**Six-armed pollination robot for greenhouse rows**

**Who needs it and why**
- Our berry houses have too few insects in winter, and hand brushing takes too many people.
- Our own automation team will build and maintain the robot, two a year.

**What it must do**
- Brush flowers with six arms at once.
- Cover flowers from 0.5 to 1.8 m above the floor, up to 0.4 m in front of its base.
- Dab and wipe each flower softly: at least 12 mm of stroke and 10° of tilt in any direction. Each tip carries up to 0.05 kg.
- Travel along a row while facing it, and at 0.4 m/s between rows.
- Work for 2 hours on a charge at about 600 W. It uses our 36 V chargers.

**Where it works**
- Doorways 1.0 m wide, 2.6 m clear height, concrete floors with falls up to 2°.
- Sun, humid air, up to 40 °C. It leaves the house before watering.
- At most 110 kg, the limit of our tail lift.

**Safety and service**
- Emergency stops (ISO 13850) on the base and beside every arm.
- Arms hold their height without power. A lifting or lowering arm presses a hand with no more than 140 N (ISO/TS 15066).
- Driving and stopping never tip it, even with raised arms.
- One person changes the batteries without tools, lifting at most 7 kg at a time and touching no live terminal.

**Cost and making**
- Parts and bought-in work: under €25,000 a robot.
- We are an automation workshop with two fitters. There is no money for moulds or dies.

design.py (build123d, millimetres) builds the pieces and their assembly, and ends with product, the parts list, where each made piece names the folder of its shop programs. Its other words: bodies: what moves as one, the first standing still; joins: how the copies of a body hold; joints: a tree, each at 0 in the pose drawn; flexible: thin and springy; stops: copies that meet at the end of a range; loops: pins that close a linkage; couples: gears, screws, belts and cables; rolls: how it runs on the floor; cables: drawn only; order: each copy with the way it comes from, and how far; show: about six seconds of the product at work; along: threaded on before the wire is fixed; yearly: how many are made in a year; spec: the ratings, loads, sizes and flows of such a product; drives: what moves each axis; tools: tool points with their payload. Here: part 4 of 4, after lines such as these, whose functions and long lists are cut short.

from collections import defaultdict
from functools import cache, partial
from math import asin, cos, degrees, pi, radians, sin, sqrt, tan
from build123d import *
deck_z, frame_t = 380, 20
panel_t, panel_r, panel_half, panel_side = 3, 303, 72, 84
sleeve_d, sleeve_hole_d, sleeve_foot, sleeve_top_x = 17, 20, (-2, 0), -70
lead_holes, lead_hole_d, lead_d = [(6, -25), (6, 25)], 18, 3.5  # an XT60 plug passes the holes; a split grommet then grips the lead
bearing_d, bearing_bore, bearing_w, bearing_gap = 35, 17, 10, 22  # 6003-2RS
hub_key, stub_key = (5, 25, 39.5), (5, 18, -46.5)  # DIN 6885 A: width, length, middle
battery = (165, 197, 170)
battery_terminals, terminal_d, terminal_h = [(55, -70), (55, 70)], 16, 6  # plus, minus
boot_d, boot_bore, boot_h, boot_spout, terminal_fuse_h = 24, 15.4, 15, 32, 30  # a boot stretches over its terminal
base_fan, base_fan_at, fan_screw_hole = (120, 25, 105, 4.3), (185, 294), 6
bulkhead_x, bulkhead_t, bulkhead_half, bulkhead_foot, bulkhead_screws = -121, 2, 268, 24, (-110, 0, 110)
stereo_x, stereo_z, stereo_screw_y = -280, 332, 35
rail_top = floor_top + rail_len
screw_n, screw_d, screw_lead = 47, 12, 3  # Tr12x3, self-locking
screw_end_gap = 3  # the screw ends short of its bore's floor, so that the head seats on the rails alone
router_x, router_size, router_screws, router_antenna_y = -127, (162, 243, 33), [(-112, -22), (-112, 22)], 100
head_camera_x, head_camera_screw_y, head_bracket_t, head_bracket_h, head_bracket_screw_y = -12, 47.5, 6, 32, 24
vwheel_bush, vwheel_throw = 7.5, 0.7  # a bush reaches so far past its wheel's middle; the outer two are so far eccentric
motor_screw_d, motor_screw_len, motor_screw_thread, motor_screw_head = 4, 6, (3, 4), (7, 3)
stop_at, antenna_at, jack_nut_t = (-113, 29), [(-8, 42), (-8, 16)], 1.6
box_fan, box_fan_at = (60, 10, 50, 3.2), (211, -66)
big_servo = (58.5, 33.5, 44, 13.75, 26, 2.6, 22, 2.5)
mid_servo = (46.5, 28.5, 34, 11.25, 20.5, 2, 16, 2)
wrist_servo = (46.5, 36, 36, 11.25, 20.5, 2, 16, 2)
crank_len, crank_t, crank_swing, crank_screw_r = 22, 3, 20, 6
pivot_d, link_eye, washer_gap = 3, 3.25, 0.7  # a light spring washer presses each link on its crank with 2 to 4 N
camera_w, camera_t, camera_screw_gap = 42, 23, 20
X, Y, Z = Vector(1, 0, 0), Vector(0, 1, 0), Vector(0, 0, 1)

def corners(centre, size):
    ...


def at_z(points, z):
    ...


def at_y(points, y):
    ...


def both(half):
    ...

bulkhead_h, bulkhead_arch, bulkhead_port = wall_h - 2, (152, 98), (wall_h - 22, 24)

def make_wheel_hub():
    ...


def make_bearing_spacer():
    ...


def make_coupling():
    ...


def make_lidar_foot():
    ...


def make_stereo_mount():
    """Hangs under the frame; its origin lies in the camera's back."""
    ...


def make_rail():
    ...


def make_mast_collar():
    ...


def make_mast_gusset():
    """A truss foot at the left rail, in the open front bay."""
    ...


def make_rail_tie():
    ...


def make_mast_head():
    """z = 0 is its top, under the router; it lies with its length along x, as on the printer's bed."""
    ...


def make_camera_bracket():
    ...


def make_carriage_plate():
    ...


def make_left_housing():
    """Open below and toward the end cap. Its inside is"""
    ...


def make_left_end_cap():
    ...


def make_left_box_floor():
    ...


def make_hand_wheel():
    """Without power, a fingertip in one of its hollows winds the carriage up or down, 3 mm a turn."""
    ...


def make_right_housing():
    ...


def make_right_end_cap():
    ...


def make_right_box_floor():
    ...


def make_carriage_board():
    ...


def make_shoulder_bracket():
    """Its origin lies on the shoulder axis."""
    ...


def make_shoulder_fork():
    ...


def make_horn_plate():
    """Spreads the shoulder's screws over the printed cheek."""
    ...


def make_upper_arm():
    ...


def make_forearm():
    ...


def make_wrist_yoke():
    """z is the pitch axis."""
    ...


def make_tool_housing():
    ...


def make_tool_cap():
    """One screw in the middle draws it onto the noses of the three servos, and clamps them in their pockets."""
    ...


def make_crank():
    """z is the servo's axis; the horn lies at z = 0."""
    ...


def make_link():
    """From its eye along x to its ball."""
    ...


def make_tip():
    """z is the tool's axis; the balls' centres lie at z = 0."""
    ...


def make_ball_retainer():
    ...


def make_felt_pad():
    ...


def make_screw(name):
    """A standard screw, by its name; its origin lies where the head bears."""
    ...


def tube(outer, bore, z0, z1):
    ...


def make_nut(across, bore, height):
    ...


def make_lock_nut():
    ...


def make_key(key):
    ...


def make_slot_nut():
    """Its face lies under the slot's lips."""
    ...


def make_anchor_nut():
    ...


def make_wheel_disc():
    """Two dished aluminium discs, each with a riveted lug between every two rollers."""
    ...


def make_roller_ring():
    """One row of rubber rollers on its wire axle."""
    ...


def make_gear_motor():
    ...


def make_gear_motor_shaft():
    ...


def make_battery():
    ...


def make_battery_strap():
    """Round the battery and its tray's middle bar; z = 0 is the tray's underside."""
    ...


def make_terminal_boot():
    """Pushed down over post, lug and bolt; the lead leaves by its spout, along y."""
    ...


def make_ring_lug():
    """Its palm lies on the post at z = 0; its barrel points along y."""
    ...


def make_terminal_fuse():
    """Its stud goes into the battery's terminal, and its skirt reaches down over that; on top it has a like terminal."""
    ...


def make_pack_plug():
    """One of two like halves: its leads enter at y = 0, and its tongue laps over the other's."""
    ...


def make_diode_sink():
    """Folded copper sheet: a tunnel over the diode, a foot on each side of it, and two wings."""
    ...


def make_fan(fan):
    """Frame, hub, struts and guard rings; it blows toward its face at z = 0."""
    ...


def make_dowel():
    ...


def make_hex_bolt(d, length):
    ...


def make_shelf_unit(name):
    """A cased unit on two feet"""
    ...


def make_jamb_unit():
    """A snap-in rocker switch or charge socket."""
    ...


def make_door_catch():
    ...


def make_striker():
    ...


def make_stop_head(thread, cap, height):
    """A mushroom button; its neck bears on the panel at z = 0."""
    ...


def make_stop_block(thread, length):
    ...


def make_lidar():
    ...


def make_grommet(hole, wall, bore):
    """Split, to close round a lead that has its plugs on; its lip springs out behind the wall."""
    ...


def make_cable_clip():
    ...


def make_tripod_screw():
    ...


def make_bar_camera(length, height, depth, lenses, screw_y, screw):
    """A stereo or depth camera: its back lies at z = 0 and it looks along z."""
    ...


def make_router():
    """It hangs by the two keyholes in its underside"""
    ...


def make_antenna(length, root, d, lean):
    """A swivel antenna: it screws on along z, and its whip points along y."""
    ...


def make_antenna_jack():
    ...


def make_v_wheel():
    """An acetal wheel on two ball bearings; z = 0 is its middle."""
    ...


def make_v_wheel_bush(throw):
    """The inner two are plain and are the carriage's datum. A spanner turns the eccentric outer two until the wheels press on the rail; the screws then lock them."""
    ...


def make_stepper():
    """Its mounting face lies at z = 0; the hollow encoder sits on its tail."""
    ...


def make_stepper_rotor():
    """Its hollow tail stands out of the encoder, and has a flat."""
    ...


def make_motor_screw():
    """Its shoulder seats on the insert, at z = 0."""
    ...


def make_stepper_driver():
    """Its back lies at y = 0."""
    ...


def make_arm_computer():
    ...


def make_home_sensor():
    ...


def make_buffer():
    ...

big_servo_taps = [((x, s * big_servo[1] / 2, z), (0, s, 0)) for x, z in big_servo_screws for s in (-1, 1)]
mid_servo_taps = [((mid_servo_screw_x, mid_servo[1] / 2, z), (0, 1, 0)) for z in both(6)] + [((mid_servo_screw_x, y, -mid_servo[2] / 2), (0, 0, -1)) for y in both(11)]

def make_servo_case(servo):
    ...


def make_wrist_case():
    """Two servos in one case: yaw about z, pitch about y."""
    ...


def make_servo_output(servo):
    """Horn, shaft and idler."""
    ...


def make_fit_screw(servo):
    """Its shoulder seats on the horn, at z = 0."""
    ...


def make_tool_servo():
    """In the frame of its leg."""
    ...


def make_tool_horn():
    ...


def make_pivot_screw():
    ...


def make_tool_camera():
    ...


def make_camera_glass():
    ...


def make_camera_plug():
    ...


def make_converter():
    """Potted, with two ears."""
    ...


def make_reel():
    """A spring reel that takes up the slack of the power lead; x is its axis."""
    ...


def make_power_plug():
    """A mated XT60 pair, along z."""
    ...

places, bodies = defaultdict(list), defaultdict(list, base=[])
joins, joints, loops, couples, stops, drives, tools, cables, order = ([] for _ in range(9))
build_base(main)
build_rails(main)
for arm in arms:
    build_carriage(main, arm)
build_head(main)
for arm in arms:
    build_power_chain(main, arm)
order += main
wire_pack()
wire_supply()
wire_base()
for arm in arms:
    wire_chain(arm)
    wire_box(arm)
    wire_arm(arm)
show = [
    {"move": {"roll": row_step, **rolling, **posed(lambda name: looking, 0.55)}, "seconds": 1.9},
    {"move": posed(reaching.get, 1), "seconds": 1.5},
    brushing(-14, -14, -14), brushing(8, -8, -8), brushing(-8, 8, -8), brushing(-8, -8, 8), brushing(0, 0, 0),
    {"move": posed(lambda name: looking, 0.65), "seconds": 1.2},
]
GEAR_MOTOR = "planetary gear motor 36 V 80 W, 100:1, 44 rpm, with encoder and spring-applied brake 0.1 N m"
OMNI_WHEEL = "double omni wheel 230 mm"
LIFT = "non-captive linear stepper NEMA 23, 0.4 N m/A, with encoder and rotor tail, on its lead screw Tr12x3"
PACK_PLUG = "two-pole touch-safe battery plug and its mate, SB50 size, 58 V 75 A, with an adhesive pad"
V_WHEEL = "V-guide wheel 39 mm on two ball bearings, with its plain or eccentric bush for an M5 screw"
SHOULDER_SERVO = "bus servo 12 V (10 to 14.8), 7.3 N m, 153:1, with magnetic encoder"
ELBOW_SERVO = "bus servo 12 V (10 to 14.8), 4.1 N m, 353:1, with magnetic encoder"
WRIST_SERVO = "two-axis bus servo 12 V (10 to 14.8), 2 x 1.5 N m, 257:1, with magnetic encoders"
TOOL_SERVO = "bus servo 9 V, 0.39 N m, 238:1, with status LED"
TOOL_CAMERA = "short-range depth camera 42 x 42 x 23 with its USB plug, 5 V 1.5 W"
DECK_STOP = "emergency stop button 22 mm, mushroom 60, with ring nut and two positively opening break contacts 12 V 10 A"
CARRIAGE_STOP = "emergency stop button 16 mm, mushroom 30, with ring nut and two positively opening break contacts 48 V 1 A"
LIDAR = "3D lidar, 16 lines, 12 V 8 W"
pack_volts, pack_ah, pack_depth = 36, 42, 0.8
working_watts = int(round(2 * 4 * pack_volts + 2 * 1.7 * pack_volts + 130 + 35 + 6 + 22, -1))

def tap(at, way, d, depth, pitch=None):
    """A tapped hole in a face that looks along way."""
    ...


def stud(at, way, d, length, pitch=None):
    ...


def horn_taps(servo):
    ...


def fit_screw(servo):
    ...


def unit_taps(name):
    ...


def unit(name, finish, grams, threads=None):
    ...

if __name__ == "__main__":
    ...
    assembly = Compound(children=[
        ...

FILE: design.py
        *[place * make_wheel_hub() for place in places["Wheel hub"]],  # Wheel hub
        *[place * make_bearing_spacer() for place in places["Bearing spacer"]],  # Bearing spacer
        *[place * make_coupling() for place in places["Coupling"]],  # Coupling
        *[place * make_lidar_foot() for place in places["Lidar foot"]],  # Lidar foot
        *[place * make_stereo_mount() for place in places["Stereo mount"]],  # Stereo mount
        *[place * make_rail() for place in places["Rail"]],  # Rail
        *[place * make_mast_collar() for place in places["Mast collar"]],  # Mast collar
        *[place * make_mast_gusset() for place in places["Mast gusset"]],  # Mast gusset
        *[place * make_rail_tie() for place in places["Rail tie"]],  # Rail tie
        *[place * make_mast_head() for place in places["Mast head"]],  # Mast head
        *[place * make_camera_bracket() for place in places["Camera bracket"]],  # Camera bracket
        *[place * make_carriage_plate() for place in places["Carriage plate"]],  # Carriage plate
        *[place * make_left_housing() for place in places["Left housing"]],  # Left housing
        *[place * make_right_housing() for place in places["Right housing"]],  # Right housing
        *[place * make_left_end_cap() for place in places["Left end cap"]],  # Left end cap
        *[place * make_right_end_cap() for place in places["Right end cap"]],  # Right end cap
        *[place * make_left_box_floor() for place in places["Left box floor"]],  # Left box floor
        *[place * make_right_box_floor() for place in places["Right box floor"]],  # Right box floor
        *[place * make_carriage_board() for place in places["Carriage board"]],  # Carriage board
        *[place * make_hand_wheel() for place in places["Hand wheel"]],  # Hand wheel
        *[place * make_shoulder_bracket() for place in places["Shoulder bracket"]],  # Shoulder bracket
        *[place * make_shoulder_fork() for place in places["Shoulder fork"]],  # Shoulder fork
        *[place * make_horn_plate() for place in places["Horn plate"]],  # Horn plate
        *[place * make_upper_arm() for place in places["Upper arm"]],  # Upper arm
        *[place * make_forearm() for place in places["Forearm"]],  # Forearm
        *[place * make_wrist_yoke() for place in places["Wrist yoke"]],  # Wrist yoke
        *[place * make_tool_housing() for place in places["Tool housing"]],  # Tool housing
        *[place * make_tool_cap() for place in places["Tool cap"]],  # Tool cap
        *[place * make_crank() for place in places["Crank"]],  # Crank
        *[place * make_link() for place in places["Link"]],  # Link
        *[place * make_tip() for place in places["Tip"]],  # Tip
        *[place * make_ball_retainer() for place in places["Ball retainer"]],  # Ball retainer
        *[place * make_felt_pad() for place in places["Felt pad"]],  # Felt pad
        *[place * tube(22.8, bearing_bore, 0, bearing_w) for place in places["Bearing inner ring"]],  # Bearing inner ring
        *[place * tube(bearing_d, 22.9, 0, bearing_w) for place in places["Bearing outer ring"]],  # Bearing outer ring
        *[place * make_key(hub_key) for place in places["Hub key"]],  # Hub key
        *[place * make_key(stub_key) for place in places["Coupling key"]],  # Coupling key
        *[place * tube(25, 6.4, 0, 2) for place in places["Shaft washer"]],  # Shaft washer

        *[place * make_gear_motor() for place in places["Gear motor"]],  # Gear motor
        *[place * make_gear_motor_shaft() for place in places["Gear motor shaft"]],  # Gear motor shaft
        *[place * make_wheel_disc() for place in places["Wheel disc"]],  # Wheel disc
        *[place * make_roller_ring() for place in places["Roller ring"]],  # Roller ring
        *[place * make_battery() for place in places["Battery"]],  # Battery
        *[place * make_battery_strap() for place in places["Battery strap"]],  # Battery strap
        *[place * make_terminal_boot() for place in places["Terminal boot"]],  # Terminal boot
        *[place * make_terminal_fuse() for place in places["Terminal fuse"]],  # Terminal fuse
        *[place * make_ring_lug() for place in places["Ring lug"]],  # Ring lug
        *[place * make_pack_plug() for place in places["Battery plug"]],  # Battery plug
        *[place * make_pack_plug() for place in places["Harness plug"]],  # Harness plug
        *[place * make_fan(base_fan) for place in places["Base fan"]],  # Base fan
        *[place * make_diode_sink() for place in places["Diode heat sink"]],  # Diode heat sink
        *[place * make_fan(box_fan) for place in places["Box fan"]],  # Box fan
        *[place * make_dowel() for place in places["Dowel"]],  # Dowel
        *[place * make_shelf_unit("Base computer") for place in places["Base computer"]],  # Base computer
        *[place * make_shelf_unit("Wheel controller") for place in places["Wheel controller"]],  # Wheel controller
        *[place * make_shelf_unit("Fuse block") for place in places["Fuse block"]],  # Fuse block
        *[place * make_shelf_unit("Contactor") for place in places["Contactor"]],  # Contactor
        *[place * make_shelf_unit("Computer supply") for place in places["Computer supply"]],  # Computer supply
        *[place * make_shelf_unit("Sensor supply") for place in places["Sensor supply"]],  # Sensor supply
        *[place * make_shelf_unit("Safety relay") for place in places["Safety relay"]],  # Safety relay
        *[place * make_shelf_unit("Lidar interface") for place in places["Lidar interface"]],  # Lidar interface
        *[place * make_jamb_unit() for place in places["Main switch"]],  # Main switch
        *[place * make_jamb_unit() for place in places["Charge socket"]],  # Charge socket
        *[place * make_door_catch() for place in places["Door catch"]],  # Door catch
        *[place * make_striker() for place in places["Striker"]],  # Striker
        *[place * make_stop_head(22, 60, 36) for place in places["Deck stop button"]],  # Deck stop button
        *[place * make_stop_block(22, 42) for place in places["Deck stop contacts"]],  # Deck stop contacts
        *[place * make_stop_head(16, 30, 20) for place in places["Carriage stop button"]],  # Carriage stop button
        *[place * make_stop_block(16, 26) for place in places["Carriage stop contacts"]],  # Carriage stop contacts
        *[place * make_lidar() for place in places["Lidar"]],  # Lidar
        *[place * tube(102, 94, 14, 50) for place in places["Lidar window"]],  # Lidar window
        *[place * make_grommet(lead_hole_d, frame_t, 5.1) for place in places["Lidar grommet"]],  # Lidar grommet
        *[place * make_grommet(lead_hole_d, panel_t, 2 * lead_d) for place in places["Lead grommet"]],  # Lead grommet
        *[place * make_grommet(lead_hole_d, panel_t, 0) for place in places["Blind grommet"]],  # Blind grommet
        *[place * make_grommet(sleeve_hole_d, panel_t, sleeve_d) for place in places["Sleeve grommet"]],  # Sleeve grommet
        *[place * make_grommet(bulkhead_port[1], bulkhead_t, 18) for place in places["Port grommet"]],  # Port grommet
        *[place * make_cable_clip() for place in places["Cable clip"]],  # Cable clip
        *[place * make_nut(8, 6.35, jack_nut_t) for place in places["Jack nut"]],  # Jack nut
        *[place * make_tripod_screw() for place in places["Tripod screw"]],  # Tripod screw
        *[place * make_bar_camera(175, 30, 33, (-60, 60), stereo_screw_y, 3) for place in places["Stereo camera"]],  # Stereo camera
        *[place * make_bar_camera(124, 29, 26, (-47, -16, 16, 47), head_camera_screw_y, 4) for place in places["Head camera"]],  # Head camera
        *[place * make_router() for place in places["Router"]],  # Router
        *[place * make_antenna(175, 30, 13, 4) for place in places["Router antenna"]],  # Router antenna
        *[place * make_antenna(110, 30, 10, 0) for place in places["Antenna"]],  # Antenna
        *[place * make_antenna_jack() for place in places["Antenna jack"]],  # Antenna jack
        *[place * make_slot_nut() for place in places["Slot nut"]],  # Slot nut
        *[place * tube(screw_d, 0, 0, rail_top - screw_end_gap - deck_z) for place in places["Lead screw"]],  # Lead screw
        *[place * make_anchor_nut() for place in places["Anchor nut"]],  # Anchor nut
        *[place * make_stepper() for place in places["Lift stator"]],  # Lift stator
        *[place * make_stepper_rotor() for place in places["Lift rotor"]],  # Lift rotor
        *[place * make_motor_screw() for place in places["Motor screw"]],  # Motor screw
        *[place * make_v_wheel() for place in places["V-wheel"]],  # V-wheel
        *[place * make_v_wheel_bush(vwheel_throw) for place in places["V-wheel bush"]],  # V-wheel bush
        *[place * make_v_wheel_bush(0) for place in places["V-wheel spacer"]],  # V-wheel spacer
        *[place * make_stepper_driver() for place in places["Stepper driver"]],  # Stepper driver
        *[place * make_arm_computer() for place in places["Arm computer"]],  # Arm computer
        *[place * make_home_sensor() for place in places["Home sensor"]],  # Home sensor
        *[place * make_buffer() for place in places["Buffer"]],  # Buffer
        *[place * make_servo_case(big_servo) for place in places["Shoulder servo"]],  # Shoulder servo
        *[place * make_servo_output(big_servo) for place in places["Shoulder horn"]],  # Shoulder horn
        *[place * make_servo_case(mid_servo) for place in places["Elbow servo"]],  # Elbow servo
        *[place * make_servo_output(mid_servo) for place in places["Elbow horn"]],  # Elbow horn
        *[place * make_wrist_case() for place in places["Wrist servo"]],  # Wrist servo
        *[place * make_servo_output(wrist_servo) for place in places["Wrist horn"]],  # Wrist horn
        *[place * make_tool_servo() for place in places["Tool servo"]],  # Tool servo
        *[place * make_tool_horn() for place in places["Tool servo horn"]],  # Tool servo horn
        *[place * make_pivot_screw() for place in places["Pivot screw"]],  # Pivot screw
        *[place * tube(6.2, 3.4, 0, washer_gap) for place in places["Spring washer"]],  # Spring washer
        *[place * make_tool_camera() for place in places["Tool camera"]],  # Tool camera
        *[place * make_camera_glass() for place in places["Camera glass"]],  # Camera glass
        *[place * make_camera_plug() for place in places["Camera plug"]],  # Camera plug
        *[place * make_converter() for place in places["Tool converter"]],  # Tool converter
        *[place * make_reel() for place in places["Reel"]],  # Reel
        *[place * make_power_plug() for place in places["Power plug"]],  # Power plug
        *[place * make_lock_nut() for place in places["Lock nut M4"]],  # Lock nut M4
        *[place * tube(4, 3, -5, 0) for place in places["Insert M3x5"]],  # Insert M3x5
        *[place * tube(5, 4, -6, 0) for place in places["Insert M4x6"]],  # Insert M4x6
        *[place * make_screw("ISO4762 M4x25") for place in places["Bright screw M4x25"]],  # Bright screw M4x25
        *[place * make_screw("ISO7380 M2.5x8") for place in places["Button screw M2.5x8"]],  # Button screw M2.5x8
        *[place * make_screw("ISO7380 M3x10") for place in places["Button screw M3x10"]],  # Button screw M3x10
        *[place * make_screw("ISO7380 M3x8") for place in places["Button screw M3x8"]],  # Button screw M3x8
        *[place * make_screw("ISO7380 M4x12") for place in places["Button screw M4x12"]],  # Button screw M4x12
        *[place * make_screw("ISO7380 M4x8") for place in places["Button screw M4x8"]],  # Button screw M4x8
        *[place * make_screw("ISO7380 M5x12") for place in places["Button screw M5x12"]],  # Button screw M5x12
        *[place * make_screw("ISO7380 M5x14") for place in places["Button screw M5x14"]],  # Button screw M5x14
        *[place * make_screw("ISO7380 M5x25") for place in places["Button screw M5x25"]],  # Button screw M5x25
        *[place * make_screw("ISO7380 M5x40") for place in places["Button screw M5x40"]],  # Button screw M5x40
        *[place * make_screw("ISO7380 M6x16") for place in places["Button screw M6x16"]],  # Button screw M6x16
        *[place * make_screw("ISO4762 M3x12") for place in places["Cap screw M3x12"]],  # Cap screw M3x12
        *[place * make_screw("ISO4762 M4x10") for place in places["Cap screw M4x10"]],  # Cap screw M4x10
        *[place * make_screw("ISO4762 M4x12") for place in places["Cap screw M4x12"]],  # Cap screw M4x12
        *[place * make_screw("ISO4762 M4x14") for place in places["Cap screw M4x14"]],  # Cap screw M4x14
        *[place * make_screw("ISO4762 M5x16") for place in places["Cap screw M5x16"]],  # Cap screw M5x16
        *[place * make_screw("ISO4762 M5x20") for place in places["Cap screw M5x20"]],  # Cap screw M5x20
        *[place * make_screw("ISO4762 M5x30") for place in places["Cap screw M5x30"]],  # Cap screw M5x30
        *[place * make_screw("ISO10642 M5x30") for place in places["Countersunk screw M5x30"]],  # Countersunk screw M5x30
        *[place * make_screw("ISO10642 M6x20") for place in places["Countersunk screw M6x20"]],  # Countersunk screw M6x20
        *[place * make_hex_bolt(4, 16) for place in places["Hex bolt M4x16"]],  # Hex bolt M4x16
        *[place * make_hex_bolt(6, 10) for place in places["Hex bolt M6x10"]],  # Hex bolt M6x10
        *[place * make_fit_screw(big_servo) for place in places["Fit screw M2.5 3x6"]],  # Fit screw M2.5 3x6
        *[place * make_fit_screw(mid_servo) for place in places["Fit screw M2 3x5"]],  # Fit screw M2 3x5
        *[place * make_fit_screw(wrist_servo) for place in places["Fit screw M2 3x4"]],  # Fit screw M2 3x4
        *[place * make_screw("ISO7045 M2.5x8") for place in places["Pan screw M2.5x8"]],  # Pan screw M2.5x8
        *[place * make_screw("ISO7045 M2x5") for place in places["Pan screw M2x5"]],  # Pan screw M2x5
        *[place * make_screw("ISO7045 M2x6") for place in places["Pan screw M2x6"]],  # Pan screw M2x6
        *[place * make_screw("TAPPING 2.2x6.5") for place in places["Tapping screw 2.2x6.5"]],  # Tapping screw 2.2x6.5
        *[place * make_screw("TAPPING 2.9x13") for place in places["Tapping screw 2.9x13"]],  # Tapping screw 2.9x13
        *[place * make_screw("TAPPING 2.9x9.5") for place in places["Tapping screw 2.9x9.5"]],  # Tapping screw 2.9x9.5
        *[place * make_screw("TAPPING 4.2x9.5") for place in places["Tapping screw 4.2x9.5"]],  # Tapping screw 4.2x9.5
        *[place * make_screw("TAPPING 5.5x13") for place in places["Tapping screw 5.5x13"]],  # Tapping screw 5.5x13
    ])

product = {
    "name": "Six-armed pollination robot",
    "yearly": 2,
    "pieces": {
        "Floor plate": {"folder": "floor_plate", "material": "aluminium 6061-T6", "finish": "aluminium"},
        "Top frame": {"folder": "top_frame", "material": "aluminium 6061-T6", "finish": "aluminium"},
        "Wheel plate": {"folder": "wheel_plate", "material": "aluminium 6061-T6", "finish": "aluminium"},
        "Jamb": {"folder": "jamb", "material": "aluminium 6061-T6", "finish": "#1a1a1c anodised"},
        "Door": {"folder": "door", "material": "ASA", "finish": "black plastic"},
        "Hinge block": {"folder": "hinge_block", "material": "ASA", "finish": "black plastic"},
        "Black panel": {"folder": "black_panel", "material": "ASA", "finish": "#26282c plastic"},
        "Stop panel": {"folder": "stop_panel", "material": "ASA", "finish": "#ecebe4 plastic"},
        "Long panel": {"folder": "long_panel", "material": "ASA", "finish": "#b4b8bd plastic"},
        "Outer panel": {"folder": "outer_panel", "material": "ASA", "finish": "black plastic"},
        "White inner panel": {"folder": "inner_panel", "material": "ASA", "finish": "#ecebe4 plastic"},
        "Grey inner panel": {"folder": "inner_panel", "material": "ASA", "finish": "#4a4c50 plastic"},
        "Centre panel": {"folder": "centre_panel", "material": "ASA", "finish": "#3a3b3d plastic"},
        "Bulkhead": {"folder": "bulkhead", "material": "aluminium 5052-H32", "finish": "white paint"},
        "Battery tray": {"folder": "battery_tray", "material": "ASA", "finish": "black plastic"},
        "Low post": {"folder": "low_post", "material": "aluminium 6061-T6", "finish": "aluminium"},
        "High post": {"folder": "high_post", "material": "aluminium 6061-T6", "finish": "aluminium"},
        "Foot": {"folder": "foot", "material": "aluminium 6061-T6", "finish": "aluminium"},
        "Low shelf": {"folder": "low_shelf", "material": "aluminium 6061-T6", "finish": "#1a1a1c anodised"},
        "High shelf": {"folder": "high_shelf", "material": "aluminium 6061-T6", "finish": "#1a1a1c anodised"},
        "Bearing housing": {"folder": "bearing_housing", "material": "aluminium 6061-T6", "finish": "aluminium"},
        "Wheel shaft": {"folder": "wheel_shaft", "material": "steel C45", "finish": "blackened steel"},
        "Wheel hub": {"folder": "wheel_hub", "material": "aluminium 6061-T6", "finish": "aluminium"},
        "Bearing spacer": {"folder": "bearing_spacer", "material": "aluminium 6061-T6", "finish": "aluminium"},
        "Coupling": {"folder": "coupling", "material": "steel C45", "finish": "blackened steel"},
        "Lidar foot": {"folder": "lidar_foot", "material": "ASA", "finish": "black plastic"},
        "Stereo mount": {"folder": "stereo_mount", "material": "ASA", "finish": "black plastic"},
        "Rail": {"folder": "rail", "material": "aluminium 6063-T6", "finish": "#1a1a1c anodised"},
        "Mast collar": {"folder": "mast_collar", "material": "ASA", "finish": "black plastic"},
        "Mast gusset": {"folder": "mast_gusset", "material": "ASA", "finish": "black plastic"},
        "Rail tie": {"folder": "rail_tie", "material": "ASA", "finish": "black plastic"},
        "Mast head": {"folder": "mast_head", "material": "ASA", "finish": "black plastic"},
        "Camera bracket": {"folder": "camera_bracket", "material": "ASA", "finish": "black plastic"},
        "Carriage plate": {"folder": "carriage_plate", "material": "aluminium 6061-T6", "finish": "#1a1a1c anodised"},
        "Left housing": {"folder": "left_housing", "material": "ASA", "finish": "black plastic"},
        "Right housing": {"folder": "right_housing", "material": "ASA", "finish": "black plastic"},
        "Left end cap": {"folder": "left_end_cap", "material": "ASA", "finish": "black plastic"},
        "Right end cap": {"folder": "right_end_cap", "material": "ASA", "finish": "black plastic"},
        "Left box floor": {"folder": "left_box_floor", "material": "ASA", "finish": "black plastic"},
        "Right box floor": {"folder": "right_box_floor", "material": "ASA", "finish": "black plastic"},
        "Carriage board": {"folder": "carriage_board", "material": "FR4", "finish": "green plastic"},
        "Hand wheel": {"folder": "hand_wheel", "material": "ASA", "finish": "black plastic"},
        "Shoulder bracket": {"folder": "shoulder_bracket", "material": "aluminium 6061-T6", "finish": "#1a1a1c anodised"},
        "Shoulder fork": {"folder": "shoulder_fork", "material": "ASA", "finish": "black plastic"},
        "Horn plate": {"folder": "horn_plate", "material": "aluminium 5052-H32", "finish": "aluminium"},
        "Upper arm": {"folder": "upper_arm", "material": "ASA", "finish": "#2a2c30 plastic"},
        "Forearm": {"folder": "forearm", "material": "ASA", "finish": "black plastic"},
        "Wrist yoke": {"folder": "wrist_yoke", "material": "ASA", "finish": "black plastic"},
        "Tool housing": {"folder": "tool_housing", "material": "ASA", "finish": "black plastic"},
        "Tool cap": {"folder": "tool_cap", "material": "ASA", "finish": "black plastic"},
        "Crank": {"folder": "crank", "material": "PA12", "finish": "black plastic"},
        "Link": {"folder": "link", "material": "PA12", "finish": "black plastic"},
        "Tip": {"folder": "tip", "material": "PA12", "finish": "black plastic"},
        "Ball retainer": {"folder": "ball_retainer", "material": "PA12", "finish": "black plastic"},
        "Felt pad": {"folder": "felt_pad", "material": "felt", "finish": "dark grey felt"},
        "Bearing inner ring": {"bought": "BEARING 6003"},
        "Bearing outer ring": {"bought": "BEARING 6003"},
        "Hub key": unit("parallel key DIN 6885 A 5x5x25", "steel", 5),
        "Coupling key": unit("parallel key DIN 6885 A 5x5x18", "steel", 3.3),
        "Shaft washer": unit("fender washer M6 x 25 x 2", "stainless steel", 7),
        "Gear motor": unit(GEAR_MOTOR, "black paint", 1570),
        "Gear motor shaft": unit(GEAR_MOTOR, "steel", 54),
        "Wheel disc": unit(OMNI_WHEEL, "aluminium", 800),
        "Roller ring": unit(OMNI_WHEEL, "#45474a rubber", 170),
        "Battery": unit("LiFePO4 battery 12 V 42 Ah for series use, 80 A, with protection board and thermistor", "#30343a plastic", 5300, [tap(p, Z, 6, 10) for p in at_z(battery_terminals, battery[2] + terminal_h)]),
        "Battery strap": {**unit("webbing cinch strap 25 x 800", "black fabric", 25), "material": "fabric"},
        "Terminal boot": unit("push-on rubber terminal boot with a spout for a 7 mm lead", "black rubber", 5),
        "Terminal fuse": unit("bolt-on battery terminal fuse 58 V 60 A, insulated, M6", "red plastic", 60, [stud((0, 0, 0), -Z, 6, 8), tap((0, 0, terminal_fuse_h), Z, 6, 10)]),
        "Ring lug": unit("tinned copper ring lug 10 mm2, M6", "tin", 5),
        "Battery plug": unit(PACK_PLUG, "#8a8d90 plastic", 35),
        "Harness plug": unit(PACK_PLUG, "#8a8d90 plastic", 35),
        "Base fan": unit("fan 120 x 25, 12 V 4 W, 130 m3/h, with finger guard", "black plastic", 150),
        "Diode heat sink": unit("surface-mount heat sink for D-PAK, tinned copper, 23 x 13 x 10, 25 K/W", "tin", 4),
        "Box fan": unit("fan 60 x 10, 12 V 1.4 W, 28 m3/h, with finger guard", "black plastic", 22),
        "Dowel": {"bought": "ISO2338 5x12"},
        "Base computer": unit("mini PC with graphics processor, 19 V 120 W", "dark grey paint", 1200, unit_taps("Base computer")),
        "Wheel controller": unit("three-channel DC motor controller 24 to 48 V 3 x 10 A with encoder inputs, brake outputs, current limits, ramps and a stop input", "aluminium", 450, unit_taps("Wheel controller")),
        "Fuse block": unit("covered fuse block 58 V 100 A with minus bus, six blade fuses", "black plastic", 110, unit_taps("Fuse block")),
        "Contactor": unit("sealed contactor 100 A DC with mirror contact, economiser coil 9 to 48 V 2 W, 1.5 A to pull in", "black plastic", 300, unit_taps("Contactor")),
        "Computer supply": unit("step-down converter 36 V to 19 V 150 W", "aluminium", 280, unit_taps("Computer supply")),
        "Sensor supply": unit("step-down converter 36 V to 12 V 8 A, current limited", "aluminium", 220, unit_taps("Sensor supply")),
        "Safety relay": unit("safety relay 12 V 2 W, three two-channel stop inputs with test pulses, instant and delayed outputs 48 V 3 A, manual reset, contactor monitoring and USB status", "yellow plastic", 120, unit_taps("Safety relay")),
        "Lidar interface": unit("lidar interface box with fused 12 V inlet and network socket", "black plastic", 50, unit_taps("Lidar interface")),
        "Main switch": unit("snap-in rocker switch off-on-(reset), 48 V 3 A", "black plastic", 8),
        "Charge socket": unit("snap-in shuttered charge socket 43.8 V 15 A", "black plastic", 8),
        "Door catch": unit("magnetic push-to-open door catch", "black plastic", 14),
        "Striker": unit("self-adhesive steel striker 24 x 12", "zinc steel", 2),
        "Deck stop button": unit(DECK_STOP, "#d8321e plastic", 35, [stud((0, 0, 0), -Z, 22, 14, 1.5)]),
        "Deck stop contacts": unit(DECK_STOP, "yellow plastic", 25, [tap((0, 0, 0), Z, 22, 13, 1.5)]),
        "Carriage stop button": unit(CARRIAGE_STOP, "#d8321e plastic", 9, [stud((0, 0, 0), -Z, 16, 14, 1)]),
        "Carriage stop contacts": unit(CARRIAGE_STOP, "black plastic", 8, [tap((0, 0, 0), Z, 16, 13, 1)]),
        "Lidar": unit(LIDAR, "#a9adb3 paint", 780, [tap((0, 0, 0), -Z, 6.35, 8, 1.27)]),
        "Lidar window": unit(LIDAR, "#12385a plastic", 50),
        "Lidar grommet": unit("split rubber grommet, hole 18, wall 20", "black rubber", 6),
        "Lead grommet": unit("split rubber strain-relief grommet, hole 18, wall 3", "black rubber", 1.8),
        "Blind grommet": unit("blind rubber grommet, hole 18, wall 3", "black rubber", 2),
        "Sleeve grommet": unit("split rubber grommet, hole 20, wall 3", "black rubber", 0.9),
        "Port grommet": unit("split rubber grommet, hole 24, wall 2", "black rubber", 1.4),
        "Cable clip": unit("self-adhesive nylon cable clip 3.5 mm", "black plastic", 0.3),
        "Jack nut": unit("SMA nut 1/4-36", "brass", 0.3, [tap((0, 0, jack_nut_t), Z, 6.35, jack_nut_t, 0.706)]),
        "Tripod screw": unit("socket screw 1/4-20 x 12", "stainless steel", 6, [stud((0, 0, 0), -Z, 6.35, 12, 1.27)]),
        "Stereo camera": unit("stereo camera with inertial unit, USB 5 V 2 W", "black paint", 166, [tap((0, y, 0), -Z, 3, 6) for y in both(stereo_screw_y)]),
        "Head camera": unit("depth camera 124 x 29 x 26, USB 5 V 3 W", "aluminium", 116, [tap((0, y, 0), -Z, 4, 6) for y in both(head_camera_screw_y)]),
        "Router": unit("Wi-Fi 6 router 12 V 18 W", "#cfd0cd plastic", 450, [tap((router_size[0] / 2, y, 20), X, 6.35, 8, 0.706) for y in (-router_antenna_y, 0, router_antenna_y)]),
        "Router antenna": unit("swivel antenna 175 mm, RP-SMA", "#eeeae0 plastic", 22, [stud((0, 0, 0), -Z, 6.35, 7, 0.706)]),
        "Antenna": unit("swivel antenna 110 mm, RP-SMA", "black plastic", 10, [tap((0, 0, 0), -Z, 6.35, 8, 0.706)]),
        "Antenna jack": unit("RP-SMA bulkhead jack", "brass", 3, [stud((0, 0, 0), Z, 6.35, 9, 0.706)]),
        "Slot nut": unit("slot nut M5 for 20 mm V-slot, with a spring ball that keeps it in place", "zinc steel", 2.5, [tap((0, 0, 1.2), Z, 5, 5.1)]),
        "Lead screw": unit(LIFT, "stainless steel", 1200),
        "Anchor nut": unit("flanged acetal lead screw nut Tr12x3, flange 32", "black plastic", 5),
        "Lift stator": unit(LIFT, "black paint", 620),
        "Lift rotor": unit(LIFT, "brass", 180),
        "Motor screw": unit(f"shoulder screw M{motor_screw_thread[0]} x {motor_screw_thread[1]}, shoulder {motor_screw_d} x {motor_screw_len}", "stainless steel", 1.6, [stud((0, 0, 0), -Z, *motor_screw_thread)]),
        "V-wheel": unit(V_WHEEL, "black plastic", 22),
        "V-wheel bush": unit(V_WHEEL, "blackened steel", 10),
        "V-wheel spacer": unit(V_WHEEL, "blackened steel", 10),
        "Stepper driver": unit("closed-loop stepper driver 24 to 48 V, its current capped by switches at 0.4 A, with serial link, two limit inputs and stall detection", "black paint", 110, [tap(p, -Y, 3, 7) for p in at_y(corners((0, 0), (76, 38)), 0)]),
        "Arm computer": unit("embedded graphics computer 9 to 19 V 15 W with fan and Wi-Fi", "#2f4a3a plastic", 175),
        "Home sensor": unit("sealed laser distance switch 12 mm, 20 to 400 mm on black, 12 V 0.3 W", "black plastic", 14),
        "Buffer": {"bought": "FOOT 10x3"},
        "Shoulder servo": unit(SHOULDER_SERVO, "black plastic", 145, [tap(p, way, 2.5, 5) for p, way in big_servo_taps]),
        "Shoulder horn": unit(SHOULDER_SERVO, "aluminium", 20, horn_taps(big_servo)),
        "Elbow servo": unit(ELBOW_SERVO, "black plastic", 70, [tap(p, way, 2.5, 5) for p, way in mid_servo_taps]),
        "Elbow horn": unit(ELBOW_SERVO, "aluminium", 12, horn_taps(mid_servo)),
        "Wrist servo": unit(WRIST_SERVO, "#34363a plastic", 82),
        "Wrist horn": unit(WRIST_SERVO, "#55585c plastic", 8, horn_taps(wrist_servo)),
        "Tool servo": unit(TOOL_SERVO, "#74787c plastic", 15),
        "Tool servo horn": unit(TOOL_SERVO, "black plastic", 2, [tap((0, y, 0), Z, 2, 2.9) for y in both(crank_screw_r)]),
        "Pivot screw": unit("thread-forming shoulder screw 2.5 x 6, shoulder 3 x 4.7", "stainless steel", 0.7, [stud((0, 0, 0), -Z, 2.5, 6, -1.1)]),
        "Spring washer": {"bought": "light curved spring washer 3.4 x 6.2 x 0.1, free height 1.2, 3 N at 0.7", "finish": "stainless steel", "grams": 0.02, "flexible": True},
        "Tool camera": unit(TOOL_CAMERA, "aluminium", 56, [tap((0, 0, z), -X, 3, 4.5) for z in both(camera_screw_gap / 2)]),
        "Camera glass": unit(TOOL_CAMERA, "black plastic", 4),
        "Camera plug": unit(TOOL_CAMERA, "black plastic", 5),
        "Tool converter": unit("potted in-line servo regulator 12 V to 9 V 3 A; its signal core runs straight through", "black plastic", 16),
        "Reel": unit("two-way retracting reel with 1.4 m of flat lead, 2 x 2.5 + 0.34 + 4 x 0.14 mm2", "white plastic", 130),
        "Power plug": unit("XT60 plug and socket 30 A with five pilot pins", "#f0a818 plastic", 7),
        "Lock nut M4": {"bought": "ISO10511 M4", "finish": "stainless steel"},
        "Insert M3x5": {"bought": "INSERT M3x5"},
        "Insert M4x6": {"bought": "INSERT M4x6"},
        "Bright screw M4x25": {"bought": "ISO4762 M4x25", "finish": "stainless steel"},
        "Button screw M2.5x8": {"bought": "ISO7380 M2.5x8", "finish": "blackened steel"},
        "Button screw M3x10": {"bought": "ISO7380 M3x10", "finish": "stainless steel"},
        "Button screw M3x8": {"bought": "ISO7380 M3x8", "finish": "stainless steel"},
        "Button screw M4x12": {"bought": "ISO7380 M4x12", "finish": "stainless steel"},
        "Button screw M4x8": {"bought": "ISO7380 M4x8", "finish": "stainless steel"},
        "Button screw M5x12": {"bought": "ISO7380 M5x12", "finish": "blackened steel"},
        "Button screw M5x14": {"bought": "ISO7380 M5x14", "finish": "blackened steel"},
        "Button screw M5x25": {"bought": "ISO7380 M5x25", "finish": "blackened steel"},
        "Button screw M5x40": {"bought": "ISO7380 M5x40", "finish": "stainless steel"},
        "Button screw M6x16": {"bought": "ISO7380 M6x16", "finish": "stainless steel"},
        "Cap screw M3x12": {"bought": "ISO4762 M3x12", "finish": "blackened steel"},
        "Cap screw M4x10": {"bought": "ISO4762 M4x10", "finish": "blackened steel"},
        "Cap screw M4x12": {"bought": "ISO4762 M4x12", "finish": "blackened steel"},
        "Cap screw M4x14": {"bought": "ISO4762 M4x14", "finish": "blackened steel"},
        "Cap screw M5x16": {"bought": "ISO4762 M5x16", "finish": "blackened steel"},
        "Cap screw M5x20": {"bought": "ISO4762 M5x20", "finish": "blackened steel"},
        "Cap screw M5x30": {"bought": "ISO4762 M5x30", "finish": "blackened steel"},
        "Countersunk screw M5x30": {"bought": "ISO10642 M5x30", "finish": "stainless steel"},
        "Countersunk screw M6x20": {"bought": "ISO10642 M6x20", "finish": "stainless steel"},
        "Hex bolt M4x16": {"bought": "ISO4017 M4x16", "finish": "stainless steel"},
        "Hex bolt M6x10": {"bought": "ISO4017 M6x10", "finish": "stainless steel"},
        "Fit screw M2.5 3x6": fit_screw(big_servo),
        "Fit screw M2 3x5": fit_screw(mid_servo),
        "Fit screw M2 3x4": fit_screw(wrist_servo),
        "Pan screw M2.5x8": {"bought": "ISO7045 M2.5x8", "finish": "stainless steel"},
        "Pan screw M2x5": {"bought": "ISO7045 M2x5", "finish": "stainless steel"},
        "Pan screw M2x6": {"bought": "ISO7045 M2x6", "finish": "stainless steel"},
        "Tapping screw 2.2x6.5": {"bought": "TAPPING 2.2x6.5", "finish": "blackened steel"},
        "Tapping screw 2.9x13": {"bought": "TAPPING 2.9x13", "finish": "blackened steel"},
        "Tapping screw 2.9x9.5": {"bought": "TAPPING 2.9x9.5", "finish": "blackened steel"},
        "Tapping screw 4.2x9.5": {"bought": "TAPPING 4.2x9.5", "finish": "blackened steel"},
        "Tapping screw 5.5x13": {"bought": "TAPPING 5.5x13", "finish": "blackened steel"},
    },
    "bodies": dict(bodies),
    "joins": joins,
    "joints": joints,
    "stops": stops,
    "loops": loops,
    "couples": couples,
    "drives": drives,
    "tools": tools,
    # Supply
    # - pack, 36 V (30 to 43.8) 60 A: the three 42 Ah batteries in series on 10 mm2 leads, each by a plug of its own, with a 60 A fuse on the plus terminal
    # - battery fuses, the only ones that are always live: 15 A to the charge socket (10 A on 2 x 1.5 mm2), 3 A through the main switch to the main contactor's coil.
    #   That contactor feeds all else, so with the switch off nothing draws current
    # - logic fuses, 36 V 32 A at peak, on 6 mm2: 7.5 A to the computer supply (19 V 7.9 A), 5 A to the sensor supply, 3 A to each chain's logic pilot (1.7 A),
    #   5 A through the safety relay's outputs to the coils of the arm and the wheel contactor (1.5 A each to pull in), 25 A through the wheel contactor to the wheel controller (3 x 8 A at 36 N m)
    # - 12 V 8 A from the sensor supply, of which 2.7 A are drawn: router 1.5 A, lidar 0.7 A through its interface, base fan 0.35 A, safety relay 0.17 A. No coil hangs on it
    # - drive bus, 36 V 30 A at peak, through the arm contactor to the drive fuses: 15 A to each chain
    # - each rail's chain: plug, reel and plug from one carriage board to the next, with drive plus and minus (2.5 mm2) and five pilots: logic plus, and both stop channels out and back.
    #   It carries about 4 A at work and 14 A with all its motors stalled, when it loses 0.6 V and 4 W in the lowest reel
    # - each carriage's drive rail, 36 V 4.6 A at peak, through 7 A: the stepper driver, and the board's 12 V 13 A step-down stage for the servos, whose diode carries a heat sink.
    #   In 40 C air the diode's junction reaches 85 C at 6.7 A, 117 C with all servos stalled (11.8 A) and 125 C at the current limit, of 150 C allowed; beyond that the stage rests and retries
    #   The stage takes no current back, so a suppressor diode across its output takes up what the servos return when they brake
    # - servo branches, 12 V: shoulder and elbow, 6.7 A at stall, through 7 A on 0.75 mm2; wrist and tool, 5.1 A at stall, through 5 A on 0.5 mm2
    # - each tool, 9 V 3 A: the converter in the forearm, on the wrist servo's second socket
    # - each carriage's logic rail, through 2 A and the board's 12 V 3 A step-down stage: arm computer 1.3 A, box fan, both distance switches, bus buffer
    # - no two sockets on a carriage board take the same plug
    # Stop
    # - each button has two break contacts. The safety relay feeds two channels up each rail, through that rail's three buttons, and a looped plug in the topmost board turns them back;
    #   the deck's button has the third pair. Each channel has its own test pulses, so a bridge to a plus, to minus or to the other channel stops the robot, as a pulled plug does
    # - any of the seven buttons drops the arm contactor at once, which cuts all lifts and servos, and opens the wheel controller's stop input.
    #   The wheels ramp down under power, in 0.8 s from full speed; after 1.5 s the relay's delayed output drops the wheel contactor, and the brakes close (stop category 1)
    # - the relay watches both contactors' mirror contacts, tells the base computer, and closes again only when the main switch is pushed on to reset.
    #   All computers stay on, and keep the heights at which the screws have locked; a hand wheel under each box moves it without power
    # Motors and sensors
    # - wheel motors and their encoders: one channel each of the wheel controller, by a 6 mm cable (2 x 1 mm2, two brake cores and four signal cores); USB from the base computer.
    #   With all arms up and forward the robot would tip at 1.7 m/s2, or with 9 J. The controller ramps every start and stop at 0.5 m/s2 at most and never exceeds 0.4 m/s, and unless all six lifts are home
    #   it holds the speed to 0.25 m/s and each motor to 2 A (1.4 m/s2): a blocked wheel then leaves 2.9 J, which cannot overturn it even on a 2 degree fall
    # - lift motor and its encoder: the stepper driver, by a 5 mm cable, on a serial link from the arm computer. The current's cap holds the screw's thrust to 80 N both ways at any speed:
    #   what the carriage meets gets about 50 N from below and, with its weight, 110 N from above, where ISO/TS 15066 allows a hand 140. A lag of 1 mm stops the lift and backs it off by 20
    # - each box's two distance switches: through the board to the driver's limit inputs. They stop it 150 mm from its neighbour, and the lowest just short of its buffers on the collar.
    #   The lowest carriage homes on the deck, and each next on the homed one below it; the topmost stops by its count short of the head's buffers
    # - shoulder, elbow, wrist and tool servos with their encoders: one data line, on both servo branches; its buffer stays off while the computer starts
    # - tool camera: USB to the arm computer; antennas: coaxial leads to its radio (L1 has none outside)
    # - lidar: through the bulkhead to its interface, and by network to the base computer; stereo camera: USB through the bulkhead; router and head camera: through the sleeve up the mast
    # Heat: the base fan draws about 60 m3/h through the bay, which 170 W warm by 9 K; each box fan about 12 m3/h, which 35 W warm by 9 K
    # Only the wheel motors have brakes: the lead screws lock themselves, and shoulders and elbows turn about upright axes; without power the tools droop.
    "cables": cables,
    "order": order,
    "rolls": {"along": [0, 1, 0], "wheels": [["rear wheel", "Roller ring-1", "Roller ring-2"]]},
    "show": show,
    "spec": {"grams": 92000, "volts": pack_volts, "watts": working_watts, "run_hours": int(pack_volts * pack_ah * pack_depth / working_watts)},
}
